We hire lifting gear to glazing firms, and they keep asking for something that sets heavy panes from the forks of whatever telehandler is on site. Please design a vacuum glass-lifting robot that rides on the carrier: 500 kg of glass, handled by one person who stands where he can see the pane. It must take a pane lying flat below it or standing in a rack, and hold it at least 1.6 m ahead of its base. The operator then needs to swing the pane 80° to either side, turn it right round, push it out 300 mm and shift it 40 mm sideways. Pane sizes vary, so the grip has to be reset on site with hand tools.

The forks are up to 140 x 50 mm at 780 mm centres. Some carriers have a bolt-on bracket instead: eight M16 bolts in two columns 480 mm apart, at 130, 300, 470 and 640 mm above the base's underside. We can't count on a carrier's own power, so it brings its supply: 24 V like the rest of our fleet, 30 minutes of arm movement per charge, and charging overnight from a 230 V socket. Keep it under 700 kg, with the base under 1.2 m wide and the whole thing under 2.1 m high when parked, to fit our covered trailers. It works in rain and grit. If power fails, the glass stays where it is and people are warned. EN 13155 applies on building sites: with one vacuum circuit lost, the rest must still hold twice the load.

We'll build about 30 a year in our own steel fabrication shop. It can't keep casting patterns or press tools for that number, and its machine tools are ordinary ones, so keep large machined faces few.

# The design

**What 500 kg asks of each joint**

The pane weighs 4.9 kN. With the arm fully out and the head in line, its face is 2.02 m from the first pivot: 9.9 kNm, plus about 2.9 kNm for the arm itself, so 12.8 kNm. The tilt joint carries the pane at 0.65 m, 3.2 kNm, and 3.6 kNm with the head. The swivel joint carries it at 0.394 m, 1.93 kNm, and 2.07 kNm with the head. A pane gripped 100 mm off centre asks 0.5 kNm of the last joint.

**Oil or electric motors**

Pitching at 3°/s takes only 0.7 kW, but a 3,000 rpm motor would need a 6,000:1 reducer and a brake, and the other joints need the same in small. Oil at 200 bar gives the torque directly, and a holding valve locks each axis when supply fails. I choose oil, from a 2 kW, 24 V power pack on board.

**Six movements in a row**

From the base outward they are pitch, side shift, extension, tilt, swivel and rotation. Side shift sits low, so its cylinder and rails stay off the arm's end. The head parks over the cabinet's roof, 1.88 m high.

For pitch, a plain cylinder on a 150 mm lever has 86 mm left at the ends of 110°. That means 149 kN, a 97 mm bore and 246 mm of stroke, behind an arm that has a 410 mm deep cabinet at its back. A helical rotary actuator does it in a 170 mm barrel across the arm's foot and gives 13.8 kNm.

**The saddle and its rails**

Two 40 mm cheeks bolt to the actuator's flanges and carry a 40 mm plate with two size 45 roller rails, 162 mm apart. The arm's moment there is about 11.8 kNm, so a block sees 73 kN against a static rating of 276 kN. The 32/20 shift cylinder pulls 8.8 kN, more than the 6.9 kN that arm and glass weigh together. It moves 50 mm each way.

**An arm that slides on bronze**

The outer tube is 110 x 180 x 5 mm and the inner one 90 x 160 x 6 mm, both S355. The outer tube's bending stress at its foot is about 11.8 kNm / 133 cm³ = 89 MPa, before its doublers help.

Rollers would press on lines of thin wall. Flat bronze pads spread the load, and their raised rails bear near the tubes' corners. Fully out, the tail pad and the front mouth pad are 236 mm apart, and the tail pad takes about 29 kN on 1,500 mm², or 19 MPa. Friction at 0.15 on both pads is about 10 kN; the 50/30 extension cylinder has 22 kN. Shims and side adjusters take up the tolerance of rolled tube.

**Tilting through 122°**

A ram straight onto the head, with the same 56 kN pull, needs a 133 mm lever and 232 mm of stroke. I put a 65/25 ram inside the inner tube and let it work through two rockers and two links, which need 200 mm. Its shortest lever is 67 mm, at full back tilt, which gives 3.75 kNm. The rockers are 450 HB plate. The pins are hardened 42CrMo4 in bronze or lined bushes.

Swivel and rotation are helical actuators of 2.1 and 0.95 kNm. The latter holds a pane up to 190 mm off centre. Their own bearings carry the head.

**Holding the glass**

Four 300 mm cups at 0.72 bar pull 4.9 kN each: four times the load on a flat pane, and 1.99 times with one circuit lost. On an upright pane, with friction at 0.5, that halves to two and one. Cups of 424 mm would double it, but two side by side need an 850 mm pane instead of 600 mm. I kept 300 mm and accepted a limit, but the cups must grow to at least 430 mm: 1.99 / 2 × (430/300)² = 2.04 upright, with friction on wet glass still to be measured. Panes under 860 mm wide keep the 300 mm cups, and over 249 kg upright a safety sling. This and the changes below aren't yet in the model that follows, and all of them hold up its release. Each circuit serves two diagonal cups, so losing one still leaves a grip on both sides of the pane's middle.

The beam is a slotted 6061 extrusion, 100 x 50 mm, whose two core bores carry the vacuum. Cross arms of 35 mm square tube slide along it, and cup sliders along them. Levers hold the sliders; four M8 screws fix each arm. With one circuit lost and the sliders out, I estimate 150 MPa in the beam and 240 MPa in the cross arms, both still to be tested.

**Frame and carrier**

Two tubes with 150 x 60 mm openings take the forks, and a ball-lock pin behind each heel keeps the machine on. A box of 20 mm front plate, ribs, shelf and rear wall stands behind the pitch actuator. Its eight M16 screws lie in rows 90 mm apart: 12.8 kNm / 0.09 m is 142 kN, or 36 kN each on four. Two posts take the load up to all eight bracket bolts. Standing free at full reach it would tip, so it works only on its carrier. Switches that feel forks or bracket must block the arm without them: missed, until their places and their wiring to the safety relay are worked out.

**Supply, hoses and loss of power**

Two 12 V, 100 Ah batteries sit over the box. One manifold carries six proportional valves and a bypass. Two conduits with six lines each loop from the cabinet to the saddle, with slack for pitch, then run up behind a guard to the head. The operator steers by radio and by eye; no axis has an encoder.

Dead air valves leave the cups open to their tanks, and check valves keep the pumps from leaking back. A sounder with its own cell warns while a cup still holds vacuum. Water traps drain over the tower's floor, and strips seal doors and roof.

**Making thirty a year**

Plates are laser-cut, the saddle's thick ones plasma-cut, cabinet sheets also folded, tubes sawn, hubs and pins turned, and frames welded. Clinch nuts carry the threads in thin sheet. Welding distorts, so the few accurate faces and bores are finished afterwards: rail pockets, the blocks' seat, bush seats. Only the cup seal needs a mould, a simple two-part one. Actuators, cylinders, rails, valves, pumps and most controls are bought.

**Assembly and service**

The welded frame gets its equipment through doors and hatches. Saddle, actuator and outer arm go on as one unit, then the inner arm drops in from above, followed by linkage, head, beam and cups. Batteries slide out through the left door, valves and vacuum pumps through the rear hatch. The saddle's dowels have pulling threads, so the actuator can come out for new seals.

**Against the brief**

- 500 kg at full reach: shift, extension and tilt meet it, and swivel misses it. 20 mm to the middle of a thick pane raises tilt's load to about 3.7 kNm. Its ram pulls only 3.75 kNm, but against a pane ahead of the pivot it pushes: 200 bar on the 65 mm piston is 66 kN, and on 67 mm 4.4 kNm. Swivel's 2.07 kNm rises to about 2.17, above the rated 2.1 but under the 2.4 kNm peak. Swivel needs a stronger actuator in a wider drum, sized with the heavier cups. Pitch has 13.8 - 12.8 = 1.0 kNm in hand, of which the thick pane takes 0.1; it must be worked out again with the weight of those cups and that actuator.
- Reach: met for an upright pane, 1.79 m ahead of the fork tubes; missed for one that hangs flat, whose middle is 1.39 m ahead. A 0.24 m longer arm, half of it stroke so that it still parks under 2.1 m, would bring it to 1.39 + 0.24 × sin 110° = 1.62 m, but ask at least 4.9 × 2.26 + 2.9 = 14.0 kNm of pitch's 13.8, so it needs a stronger pitch actuator too; or is 1.39 m enough for the buyer?
- Flat pane below: to be tested. With the base lifted, the cups face straight down only at the very ends of pitch and tilt, with no angle in hand. Before release, one of the two must get a wider range.
- Swing, turn, push and shift: met, with 90° each side, 360°, 350 mm and 50 mm. Near the parked position the long beam can hit the cabinet after 36° of swivel, and so far only the operator prevents it. Position switches must stop the arm before that, at angles still to be worked out.
- Grip reset with hand tools: met, with the sliders' levers and a 6 mm hexagon key for the arms' screws. The cups are screwed on rigidly, so only springs and lips follow an uneven pane.
- Forks and bracket: met, but missed for a carriage that hangs low. The bracket's bars stand 65 mm behind the rear wall, and heel pins that began at 58 mm, close behind a 50 mm shank, would press a carriage against the forks' backs at least 7 mm into the bars. So the pins begin at 70 mm and leave it 5 mm of play; where nothing stands behind the bars, a 50 mm shank has 20 mm. At the bars' rear face the cradles' sides still rise to 107 mm above the base's underside, and a carriage that hangs lower hits them. Behind the bars they must be cut down to 70 mm, which leaves almost 18 mm over the pin's hole.
- One operator: to be tested. The radio receiver is on board, and its maker's handset goes with the machine: a proportional lever for each of the six movements, a stop, a start, and a release that takes both hands.
- 24 V: met, with two 12 V batteries in series.
- Base width and parked height: met, 1.05 m over the key and 1.88 m.
- Mass: to be weighed. I estimate about 630 kg against a first allowance of 550 kg, which leaves 70 kg for the larger cups, the stronger actuators, a longer arm and any larger batteries.
- 30 minutes of movement: not shown. 110 A for the pump and up to 12 A for the controls take 61 Ah in half an hour. The batteries' 100 Ah hold only for a slow discharge, and at 122 A they give far less. Their maker's half-hour rating must be checked against 61 Ah, and larger ones chosen if it falls short; then to be tested on cold batteries.
- Overnight charge: 100 Ah at 15 A is about 7 hours plus the final taper; to be tested.
- Power failure: axes lock and the alarm sounds; how long the vacuum lasts is to be tested.
- Rain and grit: to be tested.
- EN 13155: just missed for a flat pane, where two cups come to 1.99 times the load; missed for an upright one over 249 kg, which needs a safety sling until the larger cups have held twice the load on wet glass with one circuit lost. Panes under 860 mm wide stay on the 300 mm cups, which hold twice the load only up to 498 kg flat and 249 kg upright; the buyer must say whether a sling will do above that.

design.py (build123d, millimetres) builds the pieces and their assembly, and ends with product, the parts list, where each made piece names the folder of its shop programs. Its other words: bodies: what moves as one, the first standing still; joins: how the copies of a body hold; joints: a tree, each at 0 in the pose drawn; stops: copies that meet at the end of a range; loops: pins that close a linkage; springs: their two ends; cables: drawn only; order: each copy with the way it comes from, and how far; show: about six seconds of the product at work; stands: false if it is held, hung or bolted down; mounted: what a wall, door or bench holds; bends: pressed aside as the other moves; yearly: how many are made in a year; spec: the ratings, loads, sizes and flows of such a product; drives: what moves each axis; tools: tool points with their payload; tolerances: datums, sizes and fits that matter, by piece. Part 1 of 5:

FILE: design.py
"""A carried, six-axis hydraulic glazing manipulator for 500 kg, parked with its head folded over the roof."""
import math
from functools import cache

from build123d import *


# ---------------------------------------------------------------- sizes: frame and cabinet (origin: floor, middle, towers' front)
FORK_W, FORK_H, FORK_X, FORK_FRONT = 160, 70, 390, -160  # takes fork blades to 140 x 50
TUBE_WALL, TUBE_R = 5, 10
HEEL_L, HEEL_H, EYE_AT, EYE_D = 102, 118, (34, 82), 36  # from the foot of the rear wall
HEEL_PIN_AT, HEEL_PIN_D, HEEL_PIN_L = (80, 42), 20, FORK_W + 14  # a pin behind each fork's heel, 5 mm further back than the coupling bars
MEMBER_W, MEMBER_H, MEMBER_YS, FLOOR_WINDOW = 100, 60, (235, 360), (440, 64, 20)
HALF_W, DEPTH, TOWER_X, CHAMFER_Y, RECESS_Y, CENTRE_X = 500, 410, 300, 157, 215, 250
FLOOR_T, SKIN_T, DOOR_T, REAR_T = 8, 3, 2, 5
DECK_Z, INNER_X, REAR_Y = FORK_H + FLOOR_T, HALF_W - SKIN_T, DEPTH - REAR_T
SHOULDER_Z, TOP_Y, TOP_Z, ROOF_Z = 820, 150, 950, 970
SKIN_LINE = [(0, DECK_Z), (0, SHOULDER_Z), (TOP_Y, TOP_Z), (RECESS_Y, TOP_Z), (DEPTH, ROOF_Z)]
SKIN_WAYS = [(0, z0 - z1, y1 - y0) for (y0, z0), (y1, z1) in zip(SKIN_LINE, SKIN_LINE[1:])]  # outward from front, shoulder, top and roof
SHOULDER_SLOPE = math.atan2(TOP_Z - SHOULDER_Z, TOP_Y)
MOUNT_Y, MOUNT_T, MOUNT_HALF, RIB_T, SHELF_Z = 165, 20, 245, 10, 240  # torsion box behind the base actuator
SHELF_HALF, SHELF_TOP = 334, SHELF_Z + FLOOR_T
FOOT_HOLES = [(x, z) for x in (-150, -105, 105, 150) for z in (100, 190)]  # M16
FOOT_DOWELS = [(s * 127.5, 145) for s in (-1, 1)]
COUPLING_X, COUPLING_W, COUPLING_T, COUPLING_ZS = 240, 60, 15, (130, 300, 470, 640)  # M16 for the carrier's bracket
POST_D, POST_WALL, POST_R, POST_H = 50, 4, 8, 620
ACCESS_HOLE, DRAIN_D, DRAINS = 32, 9, [(s * 484, 200) for s in (-1, 1)]
SERVICE_HALF, SERVICE_LOW, SERVICE_HIGH, SERVICE_LAP = 185, 555, 922, 22  # the opening in the rear wall
SERVICE_HOLES = [(x * (SERVICE_HALF + SERVICE_LAP / 2), (SERVICE_LOW + SERVICE_HIGH + z * (SERVICE_HIGH - SERVICE_LOW + SERVICE_LAP)) / 2) for x in (-1, 0, 1) for z in (-1, 0, 1) if x or z]
STRIP_T, STRIP_SQUEEZE, TOP_STRIP, HINGE_STRIP_W, LEFT_STRIP_W, ROOF_STRIP = 2, 0.4, (8, 10), 14, 12, (30, 180)  # rubber seals
COVER_HOLES = [(x, z) for x in (-229, 229) for z in (480, 645, 810, 860)]  # their nuts stay above the batteries' way
ADAPTOR_X, ADAPTOR_Z, ADAPTOR_TURN, ADAPTOR_PITCH = 152, 765, 29, 58
BEACON_X, BEACON_Y = 408, 68
HOOK_X, HOOK_Z, HOOK_T, HOOK_BASE, HOOK_HOLES = 380, 683, 6, (68, 60, 4), [(x, z) for x in (-26, 26) for z in (-21, 21)]
HOOK_IN, HOOK_OUT, HOOK_NECK, HOOK_SLOT, HOOK_REACH = -28, 26, 16, (62, 112), 128
SOCKET_X, SOCKET_Y, SOCKET_W, SOCKET_H, SOCKET_WALL, SOCKET_SLIT = FORK_X, -85, 40, 108, 2, 12
BAR_W, BAR_WALL, BAR_R, BAR_L = 35, 4, 5, 575
EDGE_BREAK = 0.4  # ground on the cut edges that a hand meets, where a piece is too large to tumble
CLINCH_HOLE, SMALL_CLINCH_HOLE = 8.7, 6.4  # M6 and M5 self-clinching nuts carry the threads in sheet
PAD_W, PAD_H, PAD_T, PAD_Z, PAD_HOLES = 134, 110, 5, 595, [(x, y) for x in (-46, 46) for y in (-28, 28)]
PAD_GROOVES, GROOVE_W, GROOVE_DEEP = (-42, -14, 14, 42), 5, 1.5

# doors (origin: on the hinge axis at the door's lower edge; X toward the latches, Y up, Z outward)
OPENING_FRONT, OPENING_REAR, HINGE_IN, DOOR_FACE, DOOR_HEEL, DOOR_TOE, DOOR_LIP = 30, 400, 15, 12, -9, 352, 22
RIGHT_DOOR_Z, RIGHT_DOOR_H, LEFT_DOOR_Z, LEFT_DOOR_H, DOOR_LIFT = 243, 559, 92, 678, 8
HINGE_X, HINGE_SEAT, HINGE_HOLE, LUG_T, DOOR_OPEN = INNER_X + DOOR_T - DOOR_FACE, 5.97, 6.4, 5, 101.5
LEFT_FRONT, LEFT_REAR, LEFT_HINGE_Y, HINGE_BACK, LEFT_OPEN = 32, 401.5, 389, 2, 92  # the left door hinges nearer its heel, and opens clear of the batteries' way
LATCH_AT, RIGHT_LATCHES, LEFT_LATCHES, CAM_REACH = 325, (97, 443), (120, 503), 25
STRIKE_W, STRIKE_L, STRIKE_WALL, LATCH_PLAY = 15, 480, (1.5, 2), 0.5
LATCH_GRIP = DOOR_T + STRIKE_W + LATCH_PLAY
KEEPERS = [(480, RIGHT_DOOR_Z + RIGHT_DOOR_H + 4), (-480, LEFT_DOOR_Z + LEFT_DOOR_H + 4)]  # M6, 1 mm over each door's top lip
SWITCH_HOLE, LAMP_HOLE = 22.5, 12.5  # IEC 60947-5-1 for the switches
DOOR_LAMPS, KEY_AT, STOP_AT, GAUGE_AT, GAUGE_CUT = [(107, 517), (173, 519)], (105, 475), (173, 477), (246, 489), 50
SIDE_LAMPS, BUZZER_AT = [(y, 888) for y in (163, 203, 243)], (125, 888)
SENSORS_AT, SENSOR_CUT, WINDOW_AT, WINDOW = [(203, 850), (246, 850)], 34, (323, 856), (72, 40)
HATCH, HATCH_HOLES = (28, 408, 80, 236), [(y, z) for y in (42, 390) for z in (97, 218)]

# equipment in the cabinet
BATTERY, BATTERY_X, BATTERY_Y, BATTERY_POST, TIE_X, TIE_T = (306, 168, 211), 155, 308, (115, -55), 319, 5  # BCI group 27
FENCE_T, FENCE_GAP = 3, 173  # the bay takes cases up to 3 mm over size
PACK_AT, PACK_HOLES, PACK_FOOT, OIL_TANK_H = (-392, 130), [(x, y) for x in (-45, 20) for y in (-98, 98)], 4, 400
CHARGER_AT, CHARGER_HOLES = (425, 215), [(x, y) for x in (-35, 35) for y in (-108, 108)]
VALVE_PANEL_Y, VALVE_PANEL_HALF, VALVE_PANEL_Z, VALVE_PANEL_H, HOSE_WINDOW = 265, 241, 575, 345, 60
MANIFOLD, MANIFOLD_AT, MANIFOLD_HOLES = (310, 80, 50), (0, 650), [(x, y) for x in (-147, 147) for y in (-32, 32)]
STATIONS, VALVE_HOLES = range(-120, 121, 40), [(-11.25, -12), (11.25, -12), (-12, 12), (12, 12)]  # ISO 4401 size 02
AXIS_STATIONS = STATIONS[:-1]  # the last station is the bypass
PORT_PT, PORT_AB, PORT_D, GALLERY_Y, GALLERY_Z, GALLERY_D, WORK_PORT_Z = 9, 7.7, 4, 15, 15, 16.5, 33
SPOT_D, SPOT_DEEP, PORT_DRILL, PORT_DEEP, SUPPLY_DEEP = 16, 1, 9, 10, 14  # ISO 9974-1: work ports M10 x 1, supply ports M18 x 1.5
PUMPS_AT, PUMP_HOLES = [(-92, 860), (92, 860)], [(x, y) for x in (-65, 65) for y in (-46, 46)]
AIR_VALVES_AT, AIR_VALVE_HOLES = [(-50, 778), (50, 778)], [(-22, 0), (22, 0)]
TANKS_AT, TANK_HOLES = [(-305, 760), (-410, 760)], [(0, -100), (0, 100)]
FILTERS_AT, FILTER_HOLES, FILTER_PORT = [(-365, 580), (-445, 565)], [(-12, 0), (12, 0)], (20, 0, 30)  # behind the left door, over the drained floor
RECEIVER_AT, RECEIVER_HOLES, ANTENNA_AT = (468, 856), [(-10, -18), (-10, 18)], (300, 880)
INLET_AT, INLET_HOLES, INLET_D, EARTH_AT = (300, 180), [(0, -26), (0, 26)], 36, (472, 150)  # the inlet stands beside the fork's shank
PANEL_X, PANEL_FRONT, PANEL_Z, PANEL_H, PANEL_LIP, PANEL_HOLES = 362, 150, 290, 500, 36, [(385, z) for z in (330, 540, 750)]
BOARD, BOARD_AT, BOARD_T, STANDOFF_D, STANDOFF_L = (130, 200), (290, 660), 1.6, 4.2, 12
BOARD_HOLES = [(x, y) for x in (-60, 60) for y in (-95, 0, 95)]
SOCKETS = {**{f"valve {k + 1}": (-51, 70 - 24 * k) for k in range(6)}, "pump 1": (52, 76), "pump 2": (52, 54), "air 1": (52, 32), "air 2": (52, 12), "release": (52, -16), "bypass": (52, -38),
           "contactor": (-51, -71), "stop": (-42.5, -86), "supply": (52, -70), "beacon 1": (-36, 92), "beacon 2": (-22, 92), "switch 1": (-6, 92), "switch 2": (12, 92), "receiver": (34, 92),
           "side lamps": (-20, -92), "door lamps": (16, -92), "alarm": (34, -92)}
CONTACTOR_AT, CONTACTOR_HOLES, FUSE_AT, FUSE_HOLES = (300, 440), [(-38, 0), (38, 0)], (215, 440), [(0, -48), (0, 48)]
ISOLATOR_AT, ISOLATOR_HOLES, FUSE_BOX_AT, FUSE_BOX_HOLES = (290, 335), [(-52, 0), (52, 0)], (185, 560), [(0, -32), (0, 32)]
RELAY_AT, RELAY_HOLES, ALARM_AT, ALARM_HOLES = (185, 656), [(0, -46), (0, 46)], (185, 338), [(0, -32), (0, 32)]
PANEL_FIXINGS = [(y + a, z + b) for (y, z), pattern in ((CONTACTOR_AT, CONTACTOR_HOLES), (ISOLATOR_AT, ISOLATOR_HOLES), (FUSE_AT, FUSE_HOLES), (FUSE_BOX_AT, FUSE_BOX_HOLES),
                                                        (RELAY_AT, RELAY_HOLES), (ALARM_AT, ALARM_HOLES)) for a, b in pattern]

# ---------------------------------------------------------------- sizes: arm
PITCH_Y, PITCH_Z, BARREL_D, STRADDLE = 15, 138, 170, 207  # A1
SADDLE_T, SADDLE_HALF, SADDLE_TOP, CHEEK_R = 40, 111, 268, 90
FLANGE_D, FLANGE_PCD, FLANGE_SCREWS, FLANGE_SEAT, SHIM_T = 140, 110, 10, 17, 2  # M16
LEDGE, LEDGE_R, LEDGE_Y = 10, 8, SADDLE_TOP - SADDLE_T - PITCH_Z  # the blend under the plate is a ledge on each cheek
CHEEK_SCREWS, CHEEK_DOWELS, JOINT_Y = (-48, 0, 48), (-76, 76), LEDGE_Y + SADDLE_T / 2  # M16: the cheeks are milled loose and bolted on
PILOT_D, PILOT_SEAT, PILOT_L, PILOT_HOLE, PILOT_DEEP = 20, 19.97, 60, 20.03, 22  # pull dowels, on the axis and in the plate's ends
FLANGE_X = STRADDLE - SHIM_T
GLAND_X, GLAND_Y, GLAND_Z, GLAND_EAR = 274, -45, 250, 35
RAIL_YS, RAIL_L, RAIL_W, RAIL_H, RAIL_HOLES = (-64, 98), 300, 45, 38, [52.5 * (k - 2.5) for k in range(6)]  # size 45 roller rail, ISO 12090
BLOCK_W, BLOCK_H, BLOCK_FLANGE, BLOCK_HOLES = 120, 60, 18, [(x, y) for x in (-40, 0, 40) for y in (-50, 50)]  # its long flanged block: M10 at 100 x 80
POCKET_L, POCKET_W, POCKET_R, POCKET_DEEP, BLOCK_SEAT, SEAT_END, RAIL_SEAT = RAIL_L + 24, 46, 10, 8, 2, 74, 21  # seats that are milled after welding
BLOCK_DOWEL_D, BLOCK_DOWEL_SEAT = 8, 7.98
BLOCK_DOWELS = [(x, y - s * (BLOCK_W + BLOCK_DOWEL_D) / 2) for s, y in zip((-1, 1), RAIL_YS) for x in (-25, 25)]
RAIL_Z, SADDLE_DRAINS, CARRIAGE_DRAINS = SADDLE_TOP - POCKET_DEEP, (-135, -45, 45, 135), (-35, 35)
RAIL_STOP, RAIL_STOP_X, RAIL_STOP_HOLES, RAIL_STOP_SEAT = (50, RAIL_W, RAIL_H - POCKET_DEEP), RAIL_L / 2 + 1, [(19, -12), (19, 12)], 21
SHIFT, SHIFT_PIN_X, SHIFT_Y, SHIFT_Z, SHIFT_SCREWS = 50, -170, sum(RAIL_YS) / 2, 292, (95, 120)  # A2; with the stop off, the pin passes the rail's end
EYE_HALF, FORK_T = 12.5, 15  # half the gap for a rod's eye; the lugs beside it
CARRIAGE_Z, CARRIAGE_T, CARRIAGE_HALF = RAIL_Z + BLOCK_H - BLOCK_SEAT, 15, 70
ARM_Z, ARM_Y, ARM_W, ARM_D = CARRIAGE_Z + CARRIAGE_T, 30, 110, 180
ARM_FRONT, ARM_REAR, MOUTH_Z, MOUTH_CUT = ARM_Y - ARM_D / 2, ARM_Y + ARM_D / 2, 1003, 96
DOUBLER_T, DOUBLER_W, DOUBLER_H = 8, 140, 150
SIDE_ADJUSTERS, REAR_ADJUSTER_Z = [(0, 968), (80, 887)], 872
BOSS_H, BOSS_HOLE, ADJUSTER_L, TIP_D, TIP_H, SLIDE_PLAY, KEY_BACK = 20, 25, 46, 22, 5.9, 0.1, 1.4
MOUTH_PLATE, MOUTH_PAD, MOUTH_SHIM_T, MOUTH_RELIEF = (88, 100, 10), (88, 80, 4), 0.8, (54, 0.6)
FRONT_PAD_Z, REAR_PAD_Z = MOUTH_Z - MOUTH_PAD[1] / 2, MOUTH_Z - MOUTH_CUT - MOUTH_PAD[1] / 2
PAD_KEEPERS, KEEPER_DOG, PAD_GREASE, GREASE_HOLE, TAIL_GREASE = [(-22, -13), (22, -13)], 8.5, (21, -30), 5, (30, 440)
PAD_KEY = (0, REAR_ADJUSTER_Z - REAR_PAD_Z)
GUARD_FRONT, GUARD_Z, GUARD_TOP, GUARD_HOLES, BRACKET_ZS, BRACKET_T = -152, 340, 894, (-21, 21), (358, 832), 4
BOOM_W, BOOM_D, BOOM_WALL, BOOM_Z, BOOM_TOP, STROKE = 90, 160, 6, 337, 1028, 350  # A3
NOTCH_W, NOTCH_L, SPACER_D, SPACER_WALL = 56, 88, 32, 3
GROMMET_X, GROMMET_Z, GROMMET_D = 16, 923, 22  # the tilt ram's hoses pass the rear wall below the rockers' notch
TAIL_PAD, TAIL_RELIEF, TAIL_SHIM_T, TAIL_SCREWS, TAIL_T, TAIL_D = (BOOM_W, 80, 12.8), (70, 2), 2, (-20, 20), 15, 140
TAIL_Z, PUCK_Z, PUCK_YS, PUCK_SPIGOT, PUCK_PLAY = BOOM_Z + TAIL_PAD[1] / 2, 355, (-50, 50), 20, 0.3
REACH_Y, REACH_BASE_Z, REACH_PIN_Z = -96, 402, 988
PIVOT, ROCKER_PIN, KNEE, RAM_BASE = (118, 1151), (184, 1070), (13, 1167), (13, 560)  # A4 and its four-bar, as y, z
RAM_SEAT, RAM_BOSS_L, RAM_SINK, RAM_PLAY, RAM_VALVE_TOP = 50, 22, 6, 1, 285
TILT_BACK, RAM_STROKE, RAM_PISTON, RAM_LEFT = -20, 200, (222, 40), 24.6  # after the stroke that is left, the piston meets its gland and holds the head off the roof
TIP_T, TIP_HOLES, LEVER_T, LUG_HALF, ROCKER_T, LINK_T, LINK_X = 10, [(0, -29), (26, -83)], 12, 11, 10, 8, 25
WASHER_T, SIDE_PLAY, LINK_EYE_T, LINK_SPOT_D = 1.5, 0.2, 7, 40  # picked washers and spot-faced eyes take up the plates' and the tube's tolerance
KNEE_HALF = LINK_X - WASHER_T - SIDE_PLAY - ROCKER_T
PIN_D, SMALL_PIN_D, PIN_PLAY, HEAD_D, HEAD_T, PIN_CAP_T = 25, 20, 0.05, 38, 4, 5  # H7 seats, f7 pins
BUSH_D, BUSH_L, HUB_D = 30, 22, 45
LINED_D, EYE_BUSH_L, FOOT_BUSH_L, LOCK_R, LOCK_D, LOCK_SEAT = 28, 25, 40, 15.75, 4, 3.98  # ISO 3547 bushes, and the dowel that locks a link's pin
CLAMP_AT, CLAMP, CLAMP_PITCH, CLAMP_SEAT, BUNDLE_D = (80, 1002), (30, 50, 36), 33, 26, 24  # DIN 3015-1, group 3

# ---------------------------------------------------------------- sizes: head (origin: on the drum's axis; Y along it, Z toward the glass)
TILT, SWIVEL, ROTATION = 32, 9, -2.5  # the parked pose
DRUM_RISE, DRUM_D, DRUM_WALL, DRUM_REAR, DRUM_FRONT, CAP_H, CAP_D = 208, 150, 12, -85, 150, 34, 155  # A5
LUG_PIN, LUG_HOLE, DRUM_PLUG_Y = (-59, -126), (3, -120, 58), 112
REGISTER_D, REGISTER_L, CARTRIDGE_D, CARTRIDGE_TAIL = 127, 16, 124, 108
SWIVEL_SHAFT_D, SWIVEL_ROOM, ROTATOR_SHAFT_D, ROTATOR_ROOM = 60, 214, 50, 180  # between each shaft's collars: twice the piston's stroke, and 60 for splines and seals
DRUM_PCD, DRUM_SCREWS, SWIVEL_PCD, SWIVEL_SCREWS, HOLD_VALVE_Y, OIL_WAYS, CAP_SCREW_Y = DRUM_D - DRUM_WALL, 24, 88, 12, 55, (-9, 9), -77
HEAD_PLATE_Y, HEAD_PLATE_T, HEAD_HALF, HEAD_LOW, HEAD_HIGH = 168, 20, 80, -80, 128
ROTATOR_HOLES = [(-62, 105), (62, 105), (-66, -64), (66, -64)]
ROTATOR_DOWELS, DOWEL_D, DOWEL_L, DOWEL_SEAT = [(-62, 50), (62, 50)], 12, 24, 11.97  # a round pin and a diamond pin
DIAMOND_D, DIAMOND_H, DIAMOND_LAND, DIAMOND_FLANK = 11.96, 13.5, 2.5, 30  # the diamond pin's head, 12 e8; it ends 0.5 short of its hole's floor
DIAMOND_SHANK, DIAMOND_SEAT = 8, 7.98
ROTATOR_Y, ROTATOR_TOP, ROTATOR_COLLAR, ROTATOR_PCD = 250, 143, 119, 76  # A6
SEAT_L, SEAT_T, JAW_PLATE_T, SEAT_SCREWS, SLOT_SCREWS = 220, 15, 10, (-90, -65, 65, 90), (-94, 0, 94)
BEAM_L, BEAM_W, BEAM_H, SLOT_Y, SLOT_W, SLOT_LIP, SLOT_WIDE, SLOT_DEEP, SLOT_R = 1680, 100, 50, 25, 10, 5, 18, 11, 4  # slot 10 for M8 nuts
BEAM_Z, END_CAP_T = ROTATOR_TOP + SEAT_T + BEAM_H / 2, 5
BEAM_TOP, BEAM_CORE, END_THREAD, BAR_NECK, BAR_STEP, DETENT_HOLE = BEAM_Z + BEAM_H / 2, 10.2, 18, SLOT_W - 0.6, SLOT_LIP - 0.5, 6.2
BEAM_PORTS = [(-790, -1), (190, -1), (790, -1), (-815, 1), (-190, 1), (815, 1)]  # x and side: each core bore is one vacuum circuit
ANCHOR_X, ANCHOR_Y, ANCHOR_T, CLIP_XS, CLIP_Z, CLIP_RISE = -165, -125, 6, (-47, 47), 38, 13  # where the left bundle ends, and the clips of its red tube
SHOE_HALF, SHOE_T, SHOE_HOLES, LEVER_X = 45, 10, [(x, y) for x in (-33, 33) for y in (-SLOT_Y, SLOT_Y)], 33
CROSS_L, CROSS_XS, CROSS_Z, CROSS_PIN_Y = 1380, (-678, 262), BEAM_TOP + SHOE_T + BAR_W / 2, 672
CROSS_WALL, CROSS_R = 5, 6
CORE, CORE_PINS, CORE_SEAT = (490, 23.5, 20), (-230, -45, 45, 230), 5.97
SLIDERS = [(0, -300), (0, 540), (1, -560), (1, 422)]  # cross arm, and place along it
JAW_T, JAW_HALF, JAW_BACK, STEM_X, SLEEVE_D, SLEEVE_HALF = 10, 25, -30, 38, 30, 34
SLIDER_CHEEK_T, SLIDER_PLAY, GIB_T, DIMPLE = 5, 0.6, 4, (8.5, 1.5)
JAW_GAP = BAR_W + GIB_T + SLIDER_PLAY
STEM_D, STEM_LOW, SEAT_Z, HUB_Z, PRESS, PULL = 20, -106, -80, 96, 25, 15  # from the cross arm's middle
SPRING_D, SPRING_WIRE, COLLAR_D = 28, 2.5, 22
CUP_D, PLATE_D, PLATE_BACK, PLATE_FACE, LIP_Z, CUP_PORT, SEAL_RIBS, SEAL_GRIP = 300, 250, 34, 42, 62, (-76, -30), 90, 1.5
SEAL_WALL, BAND_W, BAND_T, RUN_OUT = 6, 9, 0.8, (17, 4)
WEB_T, LAND_H, LANDS, LAND_W, CHANNELS, CHANNEL_W = 2.5, 6, (20, 42, 64, 98), 10, 8, 4  # the seal's face

PITCH_OF = {3: 0.5, 4: 0.7, 5: 0.8, 6: 1, 8: 1.25, 10: 1.5, 12: 1.75, 16: 2}  # ISO metric coarse
CLEAR = {3: 3.2, 4: 4.5, 5: 5.5, 6: 6.6, 8: 9, 10: 11, 12: 13.5, 16: 17.5}
RIGHT, LEFT, BACK, FRONT, UP, DOWN = (1, 0, 0), (-1, 0, 0), (0, 1, 0), (0, -1, 0), (0, 0, 1), (0, 0, -1)
SIDES = (-1, 1)
CUT = Mode.SUBTRACT


# ---------------------------------------------------------------- features
def at(point, z=UP, x=None):
    """A place whose Z points along z."""
    return Plane(Vector(point), x_dir=x, z_dir=z).location


def ring(diameter, count, first=0.5):
    """Points on a bolt circle, the first one so many steps from +X."""
    return [(diameter / 2 * math.cos(a), diameter / 2 * math.sin(a)) for a in (2 * math.pi * (k + first) / count for k in range(count))]


def spread(centres, pattern):
    return [(cx + x, cy + y) for cx, cy in centres for x, y in pattern]


def outline(corners):
    """A face through corners (x, y) or (x, y, radius)."""
    area = sum(a[0] * b[1] - a[1] * b[0] for a, b in zip(corners, corners[1:] + corners[:1]))
    with BuildSketch() as sketch:
        Polygon(*[c[:2] for c in (corners if area > 0 else corners[::-1])], align=None)
        for x, y, radius in (c for c in corners if len(c) == 3):
            fillet(sketch.vertices().sort_by_distance((x, y, 0))[0], radius)
    return sketch.sketch


def belt(circles):
    """The face that a belt encloses, run anticlockwise round circles (x, y, radius); a negative radius is a hollow."""
    spans = []
    for (x0, y0, r0), (x1, y1, r1) in zip(circles, circles[1:] + circles[:1]):
        way = math.atan2(y1 - y0, x1 - x0) + math.asin((r1 - r0) / math.hypot(x1 - x0, y1 - y0)) * -1
        nx, ny = math.sin(way), -math.cos(way)
        spans.append(((x0 + r0 * nx, y0 + r0 * ny), (x1 + r1 * nx, y1 + r1 * ny), (-ny, nx)))
    with BuildSketch() as sketch:
        with BuildLine():
            for (start, end, way), following in zip(spans, spans[1:] + spans[:1]):
                Line(start, end)
                if math.dist(end, following[0]) > 1e-6:
                    TangentArc(end, following[0], tangent=way)
        make_face()
    return sketch.sketch


def inside(line, thickness):
    """The line that runs thickness to the right of a line of straights."""
    ways = [(Vector(b) - Vector(a)).normalized() for a, b in zip(line, line[1:])]
    normals = [Vector(w.Y, -w.X) for w in ways]
    moved = [Vector(p) + (a + b) * (thickness / (1 + a.dot(b))) for p, a, b in zip(line, normals[:1] + normals, normals + normals[-1:])]
    return [(p.X, p.Y) for p in moved]


def folded(line, thickness):
    """The section of a sheet that lies to the right of line; all bends have an inside radius of one thickness."""
    near, far = list(line), inside(line, thickness)
    for k in range(1, len(line) - 1):
        to_right = (Vector(line[k]) - Vector(line[k - 1])).cross(Vector(line[k + 1]) - Vector(line[k])).Z < 0
        near[k], far[k] = (*near[k], thickness * (1 + to_right)), (*far[k], thickness * (2 - to_right))
    return outline(near + far[::-1])


def box_section(width, height, wall, radius):
    with BuildSketch() as sketch:
        RectangleRounded(width, height, radius)
        RectangleRounded(width - 2 * wall, height - 2 * wall, radius - wall, mode=CUT)
    return sketch.sketch


def holes(points, diameter):
    """Round holes in the open sketch."""
    with Locations(*points):
        Circle(diameter / 2, mode=CUT)


def window(x0, x1, y0, y1, radius=0):
    """A rectangular opening in the open sketch."""
    with Locations(((x0 + x1) / 2, (y0 + y1) / 2)):
        RectangleRounded(x1 - x0, y1 - y0, radius, mode=CUT) if radius else Rectangle(x1 - x0, y1 - y0, mode=CUT)


def turn(profile):
    """Revolves a profile of (radius, z) corners about Z."""
    revolve(Plane.XZ * outline(profile).face(), Axis.Z)


def block(x0, x1, y0, y1, z0, z1, mode=Mode.ADD):
    with Locations(((x0 + x1) / 2, (y0 + y1) / 2, (z0 + z1) / 2)):
        Box(abs(x1 - x0), abs(y1 - y0), abs(z1 - z0), mode=mode)


def boss(points, way, diameter, length, mode=Mode.ADD):
    """Cylinders that start at points and run along way."""
    with Locations(*[at(p, way) for p in points]):
        Cylinder(diameter / 2, length, align=(Align.CENTER, Align.CENTER, Align.MIN), mode=mode)


def bore(points, way, diameter, depth):
    boss(points, way, diameter, depth, CUT)


def drill(points, way, diameter, depth):
    """Blind holes that end in the drill's point."""
    bore(points, way, diameter, depth)
    with Locations(*[at(Vector(p) + Vector(way).normalized() * depth, way) for p in points]):
        Cone(diameter / 2, 0, 0.3 * diameter, align=(Align.CENTER, Align.CENTER, Align.MIN), mode=CUT)


def tap(points, way, size, depth):
    """Blind threads, drilled three pitches deeper."""
    bore(points, way, size, depth)
    drill(points, way, round(size - PITCH_OF[size] + 0.001, 1), depth + 3 * PITCH_OF[size])


def countersink(points, way, size):
    """Seats for ISO 10642 heads."""
    with Locations(*[at(p, way) for p in points]):
        Cone(1.12 * size + 0.1, 0, 1.12 * size + 0.1, align=(Align.CENTER, Align.CENTER, Align.MIN), mode=CUT)


def on_z(points, z):
    return [(x, y, z) for x, y in points]


# ---------------------------------------------------------------- places
def side(x):
    """For a plate drawn in y and z, whose thickness runs from x to the right."""
    return at((x, 0, 0), RIGHT, BACK)


def facing(y):
    """For a plate drawn in x and z, whose thickness runs from y to the front."""
    return at((0, y, 0), FRONT, RIGHT)


def on_rear_wall(x, z):
    return at((x, REAR_Y, z), FRONT, RIGHT)


def on_valve_panel(x, z):
    return at((x, VALVE_PANEL_Y, z), BACK, LEFT)


def on_side(y, z):
    return at((HALF_W, y, z), RIGHT, BACK)


def on_panel(y, z):
    return at((PANEL_X + SKIN_T, y, z), RIGHT, BACK)


def spot(place, *point):
    return tuple((place * Pos(*point)).position)


def way_of(place, way):
    return tuple(Vector(spot(place, *way)) - place.position)


RIGHT_DOOR = at((HINGE_X, OPENING_FRONT + HINGE_IN, RIGHT_DOOR_Z), RIGHT, BACK)
LEFT_HINGE = at((-HINGE_X, LEFT_HINGE_Y, LEFT_DOOR_Z), LEFT, FRONT)
LEFT_DOOR = LEFT_HINGE * Pos(HINGE_BACK, 0, 0)
LATCHES = [door * Pos(LATCH_AT, y, DOOR_FACE) for door, ys in ((RIGHT_DOOR, RIGHT_LATCHES), (LEFT_DOOR, LEFT_LATCHES)) for y in ys]
BEACONS = [at((s * BEACON_X, BEACON_Y, SHOULDER_Z + BEACON_Y * math.tan(SHOULDER_SLOPE)), (0, -math.sin(SHOULDER_SLOPE), math.cos(SHOULDER_SLOPE)), RIGHT) for s in SIDES]
ADAPTORS = [at((s * ADAPTOR_X, RECESS_Y, ADAPTOR_Z), FRONT, RIGHT) * Rot(0, 0, s * ADAPTOR_TURN) for s in SIDES]
ADAPTOR_HOLES = [(x * ADAPTOR_PITCH / 2, y * ADAPTOR_PITCH / 2) for x in SIDES for y in SIDES]
PADS = [at((s * (SOCKET_X + BAR_W / 2), SOCKET_Y, PAD_Z), (s, 0, 0), (0, s, 0)) for s in SIDES]
BANK = on_valve_panel(*MANIFOLD_AT)
VALVES = [BANK * Pos(station, 0, MANIFOLD[2]) for station in STATIONS]
PANEL_MOUNTS = {"Manifold": spread([MANIFOLD_AT], MANIFOLD_HOLES), "Pump": spread(PUMPS_AT, PUMP_HOLES), "Air valve": spread(AIR_VALVES_AT, AIR_VALVE_HOLES)}
REAR_FIXINGS = [*spread(TANKS_AT, TANK_HOLES), *spread([RECEIVER_AT], RECEIVER_HOLES), *PANEL_HOLES, *spread(FILTERS_AT, FILTER_HOLES)]
LOAD_SWITCHES = [on_rear_wall(*p) * at(FILTER_PORT, RIGHT, UP) for p in FILTERS_AT]
HEEL_PINS = [at((s * (FORK_X - FORK_W / 2), DEPTH + HEEL_PIN_AT[0], HEEL_PIN_AT[1]), (-s, 0, 0), (0, s, 0)) for s in SIDES]
PITCH_AXIS = Pos(0, PITCH_Y, PITCH_Z)
CHEEKS = [PITCH_AXIS * at((s * STRADDLE, 0, 0), (s, 0, 0), (0, s, 0)) for s in SIDES]
GLANDS = [at((s * GLAND_X, GLAND_Y, GLAND_Z), UP, (s, 0, 0)) for s in SIDES]
ADJUSTERS = [*(at((s * ARM_W / 2, y, z), (s, 0, 0)) for s in SIDES for y, z in SIDE_ADJUSTERS), at((0, ARM_REAR + MOUTH_PLATE[2], REAR_ADJUSTER_Z), BACK)]
RAIL_STOPS = [at((s * RAIL_STOP_X, RAIL_YS[0], SADDLE_TOP), UP, (s, 0, 0)) for s in SIDES]
MOUTH_PADS = [at((0, ARM_FRONT + TUBE_WALL, FRONT_PAD_Z), BACK, LEFT), at((0, ARM_REAR - TUBE_WALL, REAR_PAD_Z), FRONT, RIGHT)]  # Z toward the inner tube
TAIL_PADS = [at((0, ARM_Y + s * TAIL_D / 2, TAIL_Z), (0, s, 0), (-s, 0, 0)) for s in SIDES]  # Z toward the outer tube
TAIL_NIPPLES = [at((s * TAIL_GREASE[0], ARM_Y + s * ARM_D / 2, TAIL_GREASE[1]), (0, s, 0)) for s in SIDES]
GROMMET = (GROMMET_X, ARM_Y + BOOM_D / 2, GROMMET_Z)
PUCKS = [at((s * BOOM_W / 2, ARM_Y + y, PUCK_Z), (s, 0, 0)) for s in SIDES for y in PUCK_YS]
DRUM = Pos(0, *PIVOT) * Rot(-TILT, 0, 0) * Pos(0, 0, DRUM_RISE)
HEAD = DRUM * Rot(0, SWIVEL, 0)
BEAM = HEAD * Pos(0, ROTATOR_Y, 0) * Rot(0, 0, ROTATION)
CLAMPS = [*(at((s * (BOOM_W / 2 + TIP_T), *CLAMP_AT), (s, 0, 0), (0, s, 0)) for s in SIDES), BEAM * Pos(ANCHOR_X, ANCHOR_Y, BEAM_Z - BEAM_H / 2) * Rot(0, 0, 90)]
LINK_PIN = spot(DRUM, 0, *LUG_PIN)[1:]
LINK_L, RAM_L = math.dist(KNEE, LINK_PIN), math.dist(RAM_BASE, KNEE)
LINK = Pos(*KNEE) * Rot(0, 0, math.degrees(math.atan2(LINK_PIN[1] - KNEE[1], LINK_PIN[0] - KNEE[0])))
RAM = at((0, *RAM_BASE), (0, KNEE[0] - RAM_BASE[0], KNEE[1] - RAM_BASE[1]), RIGHT)
CROSS_ARMS = [BEAM * Pos(x, 0, CROSS_Z) for x in CROSS_XS]
CLAMPED = [CROSS_ARMS[arm] * Pos(0, y, 0) * Rot(0, 0, 180 * (y > 0)) for arm, y in SLIDERS]
STEMS = [place * Pos(STEM_X, 0, 0) for place in CLAMPED]
CUPS = [place * Pos(0, 0, HUB_Z) * Rot(0, 0, 180 * (y > 0)) for place, (_, y) in zip(STEMS, SLIDERS)]
ELBOWS = [BEAM * at((x, s * (BEAM_W / 2 - SLOT_DEEP), BEAM_Z), (0, s, 0), way) for (x, s), way in zip(BEAM_PORTS, (DOWN, LEFT, (-1, 0, 1), DOWN, LEFT, DOWN))]
TIP_GRIP, LINK_GRIP, FORK_GRIP, RAM_GRIP = BOOM_W + 2 * (TIP_T + WASHER_T), 2 * (LINK_X + LINK_EYE_T), 2 * (EYE_HALF + FORK_T), BOOM_W - 2 * RAM_SINK + RAM_PLAY
PIVOT_PINS = [at((TIP_GRIP / 2, *p), RIGHT) for p in (PIVOT, ROCKER_PIN, (REACH_Y, REACH_PIN_Z))]
LINK_EYES = [Pos(x, 0) * Rot(0, 0, angle) for x, angle in ((0, 45), (LINK_L, 135))]  # X toward the locking dowel
LINK_PINS = [side(LINK_GRIP / 2) * LINK * place for place in LINK_EYES]
RAM_PIN = at((BOOM_W / 2 - RAM_SINK, *RAM_BASE), RIGHT)
FORK_PINS = [at((SHIFT_PIN_X, SHIFT_Y - FORK_GRIP / 2, SHIFT_Z), FRONT), at((FORK_GRIP / 2, REACH_Y, REACH_BASE_Z), RIGHT)]
PIN_CAPS = [place * Pos(0, 0, -grip) * Rot(180, 0, 0) for places, grip in ((PIVOT_PINS, TIP_GRIP), (LINK_PINS, LINK_GRIP), (FORK_PINS, FORK_GRIP), ([RAM_PIN], RAM_GRIP)) for place in places]
PIVOT_HUB_L, LINK_HUB_L = [2 * (half - WASHER_T - SIDE_PLAY) for half in (BOOM_W / 2, LINK_X)]
THRUST_WASHERS = [at((s * half, *p), (-s, 0, 0)) for p, half in ((PIVOT, BOOM_W / 2), (ROCKER_PIN, BOOM_W / 2), (KNEE, LINK_X), (LINK_PIN, LINK_X)) for s in SIDES]
BUSHES = [at((s * half, *p), (-s, 0, 0)) for p, half in ((PIVOT, PIVOT_HUB_L / 2), (LINK_PIN, LINK_HUB_L / 2), (ROCKER_PIN, PIVOT_HUB_L / 2)) for s in SIDES]
CAP_SCREWS = [(x, CAP_SCREW_Y, z) for x, z in ring(DRUM_D, 3, 0.75)]


# ---------------------------------------------------------------- frame
def make_fork_tube():
    with BuildPart() as tube:
        extrude(box_section(FORK_W, FORK_H, TUBE_WALL, TUBE_R), DEPTH - FORK_FRONT)
    return tube.part


def make_cross_member():
    with BuildPart() as member:
        extrude(box_section(MEMBER_W, MEMBER_H, TUBE_WALL, TUBE_R), 2 * FORK_X - FORK_W)
    return member.part


def make_floor():
    half = [(CENTRE_X, MOUNT_Y + MOUNT_T), (CENTRE_X, RECESS_Y - 1), (TOWER_X, CHAMFER_Y), (TOWER_X, 0), (HALF_W, 0), (HALF_W, DEPTH)]
    with BuildPart() as floor:
        with BuildSketch():
            add(outline(half + [(-x, y) for x, y in half[::-1]]))
            holes(spread([PACK_AT], PACK_HOLES) + spread([CHARGER_AT], CHARGER_HOLES), 6)
            holes(DRAINS, DRAIN_D)
            with Locations(*[(0, y) for y in MEMBER_YS]):
                RectangleRounded(*FLOOR_WINDOW, mode=CUT)  # welded all round to the cross members, which close them
        extrude(amount=FLOOR_T)
    return floor.part


def make_mount_plate():
    with BuildPart() as plate:
        with BuildSketch():
            add(outline([(-MOUNT_HALF, FORK_H - MEMBER_H), (MOUNT_HALF, FORK_H - MEMBER_H), (MOUNT_HALF, SHELF_Z), (-MOUNT_HALF, SHELF_Z)]))
            holes(FOOT_HOLES, CLEAR[16])
            holes(FOOT_DOWELS, DOWEL_SEAT)
            holes([(0, PITCH_Z)], 60)  # hoses to the holding valve
        extrude(amount=MOUNT_T)
    return plate.part


def make_rib():
    with BuildPart() as rib:
        with BuildSketch():
            Rectangle(REAR_Y - MOUNT_Y - MOUNT_T, SHELF_Z - DECK_Z)
            Circle(45, mode=CUT)
        extrude(amount=RIB_T)
    return rib.part


def make_shelf():
    half = [(MOUNT_HALF, MOUNT_Y), (MOUNT_HALF, RECESS_Y + 9), (SHELF_HALF, RECESS_Y + 9, 10), (SHELF_HALF, REAR_Y)]
    with BuildPart() as shelf:
        with BuildSketch():
            add(outline(half + [(-c[0], *c[1:]) for c in half[::-1]]))
            holes([(s * TIE_X, BATTERY_Y) for s in SIDES], 8)
        extrude(amount=FLOOR_T)
    return shelf.part


def under_roof(y):
    """The height of the roof's underside."""
    (y0, z0), (y1, z1) = inside(SKIN_LINE, SKIN_T)[-2:]
    return z0 + (z1 - z0) * (y - y0) / (y1 - y0)


def make_rear_wall():
    with BuildPart() as wall:
        with BuildSketch():
            add(outline([(-INNER_X, DECK_Z), (INNER_X, DECK_Z), (INNER_X, under_roof(REAR_Y)), (-INNER_X, under_roof(REAR_Y))]))
            window(-SERVICE_HALF, SERVICE_HALF, SERVICE_LOW, SERVICE_HIGH, 10)
            holes(FOOT_HOLES, ACCESS_HOLE)  # the actuator's foot screws and their driver pass here
            holes(REAR_FIXINGS, CLEAR[6])
            holes(SERVICE_HOLES + KEEPERS, 6)
            holes([ANTENNA_AT], LAMP_HOLE)
            holes([INLET_AT], INLET_D + 1)
            holes(spread([INLET_AT], INLET_HOLES), 5)
        extrude(amount=REAR_T)
    return wall.part


def make_coupling_post():
    """Stands behind a rib of the torsion box, and carries the box's moment up to all four of the carrier's bolts."""
    with BuildPart() as post:
        extrude(box_section(COUPLING_W, POST_D, POST_WALL, POST_R), POST_H)
        bore([(0, POST_D / 2, z - FORK_H) for z in COUPLING_ZS], FRONT, 18, POST_WALL)
    return post.part


def make_coupling_bar():
    with BuildPart() as bar:
        with BuildSketch():
            with Locations((0, sum(COUPLING_ZS) / 4)):
                RectangleRounded(COUPLING_W, COUPLING_ZS[-1] - COUPLING_ZS[0] + 80, 8)
            holes([(0, z) for z in COUPLING_ZS], 16)
        extrude(amount=COUPLING_T)
    return bar.part


def make_heel_cradle():
    """Carries a fork tube's floor and sides on past the fork's shank, to a pin behind its heel; the upper holes are for lashing."""
    half = FORK_W / 2
    with BuildPart() as cradle:
        extrude(Plane.YZ * folded([(HEEL_H, -half), (0, -half), (0, half), (HEEL_H, half)], TUBE_WALL), HEEL_L)
        with BuildSketch():
            add(outline([(0, 0), (HEEL_L, 0), (HEEL_L, FORK_H, 20), (HEEL_L + FORK_H - HEEL_H, HEEL_H, 25), (0, HEEL_H)]))
            holes([EYE_AT], EYE_D)
            holes([HEEL_PIN_AT], HEEL_PIN_D + 0.5)
        extrude(amount=half, both=True, mode=Mode.INTERSECT)
    return cradle.part


# ---------------------------------------------------------------- cabinet
def make_right_skin():
    """Front, shoulder and roof of a tower, folded from one strip."""
    with BuildPart() as skin:
        extrude(Plane.YZ.offset(CENTRE_X) * folded(SKIN_LINE, SKIN_T), HALF_W - CENTRE_X)
        extrude(outline([(CENTRE_X - 1, -1), (TOWER_X, -1), (TOWER_X, CHAMFER_Y), (CENTRE_X + 3, RECESS_Y - 1), (CENTRE_X - 1, RECESS_Y - 1)]), ROOF_Z, mode=CUT)
        bore([BEACONS[1].position], way_of(BEACONS[1], DOWN), SWITCH_HOLE, SKIN_T)
        bore([(HOOK_X + x, 0, HOOK_Z + z) for x, z in HOOK_HOLES], BACK, CLINCH_HOLE, SKIN_T)
    return skin.part


def make_left_skin():
    return mirror(make_right_skin(), Plane.YZ)


def tower_profile():
    """What the skin encloses, seen from the side."""
    foot, shoulder, top, crease, _ = inside(SKIN_LINE, SKIN_T)
    return outline([foot, (*shoulder, SKIN_T), (*top, SKIN_T), (*crease, 2 * SKIN_T), (DEPTH, under_roof(DEPTH)), (DEPTH, DECK_Z)])


def make_right_inner_wall():
    """The tower's inner face, its chamfer, and the lip that carries the centre cover."""
    lip_y, top = RECESS_Y + SKIN_T, TOP_Z - SKIN_T
    line = [(TOWER_X, SKIN_T), (TOWER_X, CHAMFER_Y), (CENTRE_X - 0.5, lip_y), (CENTRE_X - 38, lip_y)]
    relief = at((CENTRE_X + 4, lip_y - 5.4, 0), UP, (line[2][0] - TOWER_X, lip_y - CHAMFER_Y, 0))
    with BuildPart() as wall:
        extrude(Plane.XY.offset(DECK_Z) * folded(line, SKIN_T), top - DECK_Z)
        extrude(Plane.YZ * tower_profile(), HALF_W, mode=Mode.INTERSECT)
        with Locations(relief * Pos(50, 0, SHELF_TOP + 4 - 100), relief * Pos(50, 0, top - 8 + 100)):
            Box(100, 100, 200, mode=CUT)
        bore([(x, lip_y, z) for x, z in COVER_HOLES if x > 0], BACK, CLINCH_HOLE, SKIN_T)
    return wall.part


def make_left_inner_wall():
    return mirror(make_right_inner_wall(), Plane.YZ)


def make_right_side():
    with BuildPart() as plate:
        with BuildSketch():
            add(tower_profile())
            window(OPENING_FRONT, OPENING_REAR, RIGHT_DOOR_Z - 3, RIGHT_DOOR_Z + RIGHT_DOOR_H + DOOR_LIFT, 2)
            window(HATCH[0] + 28, HATCH[1] - 32, DECK_Z + 12, HATCH[3] - 14, 8)
            holes(HATCH_HOLES, CLINCH_HOLE)
            holes([*SIDE_LAMPS, BUZZER_AT], LAMP_HOLE)
            with Locations(*SENSORS_AT):
                Rectangle(SENSOR_CUT, SENSOR_CUT, mode=CUT)
            with Locations(WINDOW_AT):
                RectangleRounded(*WINDOW, 2, mode=CUT)
        extrude(amount=SKIN_T)
    return plate.part


def make_left_side():
    with BuildPart() as plate:
        with BuildSketch():
            add(tower_profile())
            window(LEFT_FRONT, LEFT_REAR, LEFT_DOOR_Z - 3, LEFT_DOOR_Z + LEFT_DOOR_H + DOOR_LIFT, 1)
        extrude(amount=SKIN_T)
    return plate.part


def door(height, latches, hinge=0):
    """A door's leaf, with a lip at top and bottom that hangs on the hinge pins."""
    edge = DOOR_FACE - DOOR_LIP
    extrude(Plane.YZ.offset(DOOR_HEEL) * folded([(0, edge), (0, DOOR_FACE), (height, DOOR_FACE), (height, edge)], DOOR_T), DOOR_TOE - DOOR_HEEL)
    bore([(hinge, 0, 0)], BACK, HINGE_HOLE, height)
    bore([(LATCH_AT, y, DOOR_FACE) for y in latches], DOWN, SWITCH_HOLE, DOOR_T)


def make_right_door():
    with BuildPart() as leaf:
        door(RIGHT_DOOR_H, RIGHT_LATCHES)
        bore(on_z([KEY_AT, STOP_AT], DOOR_FACE), DOWN, SWITCH_HOLE, DOOR_T)
        bore(on_z(DOOR_LAMPS, DOOR_FACE), DOWN, LAMP_HOLE, DOOR_T)
        with Locations((*GAUGE_AT, DOOR_FACE)):
            Box(GAUGE_CUT, GAUGE_CUT, 2 * DOOR_T, mode=CUT)
    return leaf.part


def make_left_door():
    with BuildPart() as leaf:
        door(LEFT_DOOR_H, LEFT_LATCHES, -HINGE_BACK)
    return leaf.part


def hinge_lug(reach):
    """Reaches from a wall round the sweep of the door's heel."""
    with BuildPart() as lug:
        with BuildSketch():
            add(outline([(-reach, 18), (-7, 18, 3), (-7, 0), (7, 0), (7, 32, 12), (-reach, 42)]))
            Circle(7)
            Circle(HINGE_SEAT / 2, mode=CUT)
        extrude(amount=LUG_T)
    return lug.part


def make_long_hinge_lug():
    return hinge_lug(OPENING_FRONT + HINGE_IN - SKIN_T)


def make_short_hinge_lug():
    return hinge_lug(REAR_Y - LEFT_HINGE_Y)


def make_door_strike():
    with BuildPart() as strike:
        extrude(box_section(STRIKE_W, STRIKE_W, *STRIKE_WALL), STRIKE_L)
    return strike.part


def make_latch_cam():
    with BuildPart() as cam:
        with BuildSketch():
            add(outline([(-9, -8, 6), (CAM_REACH, -8, 5), (CAM_REACH, 8, 5), (-9, 8, 6)]))
            Rectangle(7.2, 7.2, mode=CUT)
        extrude(amount=SKIN_T)
    return cam.part


def make_charger_hatch():
    y0, y1, z0, z1 = HATCH
    with BuildPart() as hatch:
        with BuildSketch():
            add(outline([(y0, z0, 3), (y1, z0, 3), (y1, z1, 3), (y0, z1, 3)]))
            holes(HATCH_HOLES, CLEAR[6])
        extrude(amount=DOOR_T)
    return hatch.part

def make_centre_cover():
    with BuildPart() as cover:
        extrude(Plane.YZ * folded([(RECESS_Y, SHELF_TOP + 1), *SKIN_LINE[-2:]], SKIN_T), CENTRE_X - 2, both=True)
        bore([(x, RECESS_Y, z) for x, z in COVER_HOLES], BACK, CLEAR[6], SKIN_T)
        bore([place.position for place in ADAPTORS], BACK, 44, SKIN_T)
        bore([spot(place, *p) for place in ADAPTORS for p in ADAPTOR_HOLES], BACK, CLINCH_HOLE, SKIN_T)
    return cover.part


def make_valve_panel():
    """Welded behind the centre cover; valves and pumps face the service hatch, and come out through it."""
    half, lip = VALVE_PANEL_HALF, RECESS_Y + 2 * SKIN_T
    with BuildPart() as panel:
        extrude(Plane.XY.offset(VALVE_PANEL_Z) * folded([(-half, lip), (-half, VALVE_PANEL_Y), (half, VALVE_PANEL_Y), (half, lip)], SKIN_T), VALVE_PANEL_H)
        bore([(s * ADAPTOR_X, VALVE_PANEL_Y, ADAPTOR_Z) for s in SIDES], FRONT, HOSE_WINDOW, SKIN_T)
        bore([(x, VALVE_PANEL_Y, z) for points in PANEL_MOUNTS.values() for x, z in points], FRONT, CLINCH_HOLE, SKIN_T)
    return panel.part


def service_lap():
    """What covers the service opening and its rim."""
    with BuildSketch() as sketch:
        with Locations((0, (SERVICE_LOW + SERVICE_HIGH) / 2)):
            RectangleRounded(2 * (SERVICE_HALF + SERVICE_LAP), SERVICE_HIGH - SERVICE_LOW + 2 * SERVICE_LAP, 8)
        holes(SERVICE_HOLES, CLEAR[6])
    return sketch.sketch


def make_service_hatch():
    with BuildPart() as hatch:
        with BuildSketch():
            add(service_lap())
        extrude(amount=DOOR_T)
    return hatch.part


def make_hatch_seal():
    with BuildPart() as seal:
        with BuildSketch():
            add(service_lap())
            window(-SERVICE_HALF, SERVICE_HALF, SERVICE_LOW, SERVICE_HIGH, 10)
        extrude(amount=STRIP_T)
    return seal.part


def make_hook_base():
    with BuildPart() as base:
        with BuildSketch():
            RectangleRounded(*HOOK_BASE[:2], 7)
            holes(HOOK_HOLES, CLEAR[6])
        extrude(amount=HOOK_BASE[2])
    return base.part


def make_hook_bracket():
    """A stowing hook, open to the outside (+X); the support bar lifts out through its slot, and the bar's plate passes beside it."""
    root, throat, (near, far) = -HOOK_BASE[2], HOOK_IN + HOOK_NECK, HOOK_SLOT
    with BuildPart() as bracket:
        with BuildSketch():
            add(outline([(HOOK_IN, root), (HOOK_OUT, root), (HOOK_OUT, -near, 4), (throat, -near, 4), (throat, -far, 4), (HOOK_OUT, -far, 4), (HOOK_OUT, -HOOK_REACH, 4), (HOOK_IN, -HOOK_REACH, 22)]))
            window(HOOK_IN + 10, HOOK_OUT - 10, 12 - near, root - 10, 3)
        extrude(amount=HOOK_T)
    return bracket.part


def make_socket():
    with BuildPart() as socket:
        extrude(box_section(SOCKET_W, SOCKET_W, SOCKET_WALL, BAR_R), SOCKET_H)
        block(0, SOCKET_W, -SOCKET_SLIT / 2, SOCKET_SLIT / 2, 0, SOCKET_H, CUT)
    return socket.part


def make_support_bar():
    with BuildPart() as bar:
        extrude(box_section(BAR_W, BAR_W, BAR_WALL, BAR_R), BAR_L)
    return bar.part


def make_support_plate():
    with BuildPart() as plate:
        with BuildSketch():
            RectangleRounded(PAD_W, PAD_H, 3)
            holes(PAD_HOLES, 5)
        extrude(amount=PAD_T)
    return plate.part


def make_support_pad():
    with BuildPart() as pad:
        with BuildSketch():
            RectangleRounded(PAD_W, PAD_H, 3)
            holes(PAD_HOLES, CLEAR[5])
        extrude(amount=PAD_T)
        with Locations(*[(0, y, PAD_T) for y in PAD_GROOVES]):
            Box(PAD_W, GROOVE_W, 2 * GROOVE_DEEP, mode=CUT)
        countersink(on_z(PAD_HOLES, PAD_T), DOWN, 5)
    return pad.part


def make_battery_tie():
    """Its ends are forked: with the left rod unscrewed it slides from under the right nut, and the batteries leave by the left door."""
    with BuildPart() as tie:
        with BuildSketch():
            RectangleRounded(2 * SHELF_HALF, 30, 5)
            for s in SIDES:
                window(*sorted((s * (TIE_X - CLEAR[8] / 2), s * (SHELF_HALF + 5))), -CLEAR[8] / 2, CLEAR[8] / 2, 4)
        extrude(amount=TIE_T)
    return tie.part


def make_battery_fence():
    with BuildPart() as fence:
        Box(400, 20, FENCE_T, align=(Align.CENTER, Align.MIN, Align.MIN))
    return fence.part


def make_electric_panel():
    with BuildPart() as panel:
        extrude(Plane.XY.offset(PANEL_Z) * folded([(PANEL_X, PANEL_FRONT), (PANEL_X, REAR_Y), (PANEL_X + PANEL_LIP, REAR_Y)], SKIN_T), PANEL_H)
        bore([(x, REAR_Y, z) for x, z in PANEL_HOLES], FRONT, CLINCH_HOLE, SKIN_T)
        bore([(PANEL_X, *p) for p in spread([BOARD_AT], BOARD_HOLES)], RIGHT, STANDOFF_D, SKIN_T)
        bore([(PANEL_X, *p) for p in PANEL_FIXINGS], RIGHT, CLINCH_HOLE, SKIN_T)
    return panel.part


def make_controller_board():
    with BuildPart() as board:
        with BuildSketch():
            Rectangle(*BOARD)
            holes(BOARD_HOLES, CLEAR[3])
        extrude(amount=BOARD_T)
    return board.part


def gallery_feeds():
    """Mouth and direction of the P and T drillings, which lean 15 degrees toward their galleries."""
    return [((x + s * PORT_PT, 0, MANIFOLD[2]), (0, s * math.sin(math.radians(15)), -math.cos(math.radians(15)))) for x in STATIONS for s in SIDES]


def make_manifold():
    """Six axes and the bypass on one pressure and one tank gallery; every port has a milled seat for its seal."""
    length, width, height = MANIFOLD
    with BuildPart() as manifold:
        Box(*MANIFOLD, align=(Align.CENTER, Align.CENTER, Align.MIN))
        bore([(-length / 2, s * GALLERY_Y, GALLERY_Z) for s in SIDES], RIGHT, GALLERY_D, length)
        for s in SIDES:
            mouths = [(x, s * width / 2, WORK_PORT_Z) for x in AXIS_STATIONS]
            bore([(s * length / 2, y * GALLERY_Y, GALLERY_Z) for y in SIDES], (-s, 0, 0), 18, SUPPLY_DEEP)
            drill(mouths, (0, -s, 0), PORT_DRILL, width / 2 - PORT_AB + 1)
            bore(mouths, (0, -s, 0), 10, SPOT_DEEP + PORT_DEEP)
            bore(mouths, (0, -s, 0), SPOT_D, SPOT_DEEP)
            bore([(x, s * PORT_AB, height) for x in AXIS_STATIONS], DOWN, PORT_D, height - WORK_PORT_Z)
        for mouth, way in gallery_feeds():
            bore([Vector(mouth) - Vector(way)], way, PORT_D, height - GALLERY_Z + 2)
        tap(on_z(spread([(x, 0) for x in STATIONS], VALVE_HOLES), height), DOWN, 5, 10)
        bore(on_z(MANIFOLD_HOLES, 0), UP, CLEAR[6], height)
    return manifold.part


# ---------------------------------------------------------------- saddle and outer arm
def make_saddle_cheek():
    """The plate's end lies on its ledge; two dowels carry the pitch torque across the joint, and three screws keep it shut."""
    top, ears = SADDLE_TOP - PITCH_Z, [(s * (PITCH_Y - GLAND_Y + e * GLAND_EAR), GLAND_Z - PITCH_Z) for s in SIDES for e in SIDES]
    screws, blend = ring(FLANGE_PCD, FLANGE_SCREWS) + [(x, JOINT_Y) for x in CHEEK_SCREWS], LEDGE_Y - LEDGE + LEDGE_R
    with BuildPart() as cheek:
        with BuildSketch():
            add(belt([(SADDLE_HALF, top, 0), (-SADDLE_HALF, top, 0), (-SADDLE_HALF + 40, 15, 40), (0, 0, CHEEK_R), (SADDLE_HALF - 40, 15, 40)]))
            holes(screws, CLEAR[16])
            holes([(0, 0)] + [(x, JOINT_Y) for x in CHEEK_DOWELS], PILOT_SEAT)
        extrude(amount=SADDLE_T)
        extrude(Plane.YZ * outline([(blend - LEDGE, 1), (blend - LEDGE, 0), (blend, 0, LEDGE_R), (blend, -LEDGE), (LEDGE_Y, -LEDGE), (LEDGE_Y, 1)]), SADDLE_HALF, both=True)
        bore(on_z(screws, SADDLE_T), DOWN, 26, FLANGE_SEAT)
        bore(on_z(ears, SADDLE_T), DOWN, 6.8, SADDLE_T)
        bore(on_z(ears, SADDLE_T), DOWN, 8, 14)
    return cheek.part


def make_flange_shim():
    """Picked from 1.5 to 2.5 mm, to suit the length of the actuator's shaft."""
    with BuildPart() as shim:
        with BuildSketch():
            Circle(FLANGE_D / 2)
            holes(ring(FLANGE_PCD, FLANGE_SCREWS), CLEAR[16])
            Circle(PILOT_D / 2 + 0.5, mode=CUT)
        extrude(amount=SHIM_T)
    return shim.part


def make_saddle_plate():
    """Each rail lies on the floor of a pocket, against the pocket's front shoulder."""
    with BuildPart() as plate:
        with BuildSketch():
            with Locations((0, PITCH_Y)):
                Rectangle(2 * STRADDLE, 2 * SADDLE_HALF)
            holes([(x, SHIFT_Y) for x in SADDLE_DRAINS], DRAIN_D)
        extrude(amount=SADDLE_T)
        with BuildSketch(Plane.XY.offset(SADDLE_T)):
            with Locations(*[(0, y + (POCKET_W - RAIL_W) / 2) for y in RAIL_YS]):
                RectangleRounded(POCKET_L, POCKET_W, POCKET_R)
        extrude(amount=-POCKET_DEEP, mode=CUT)
        tap([(x, y, SADDLE_T - POCKET_DEEP) for x in RAIL_HOLES for y in RAIL_YS], DOWN, 12, 22)
        tap([(*spot(place, *p, 0)[:2], SADDLE_T) for place in RAIL_STOPS for p in RAIL_STOP_HOLES], DOWN, 8, 17)
        for s in SIDES:
            tap([(s * STRADDLE, PITCH_Y + y, SADDLE_T / 2) for y in CHEEK_SCREWS], (-s, 0, 0), 16, 26)
            drill([(s * STRADDLE, PITCH_Y + y, SADDLE_T / 2) for y in CHEEK_DOWELS], (-s, 0, 0), PILOT_HOLE, PILOT_DEEP)
    return plate.part
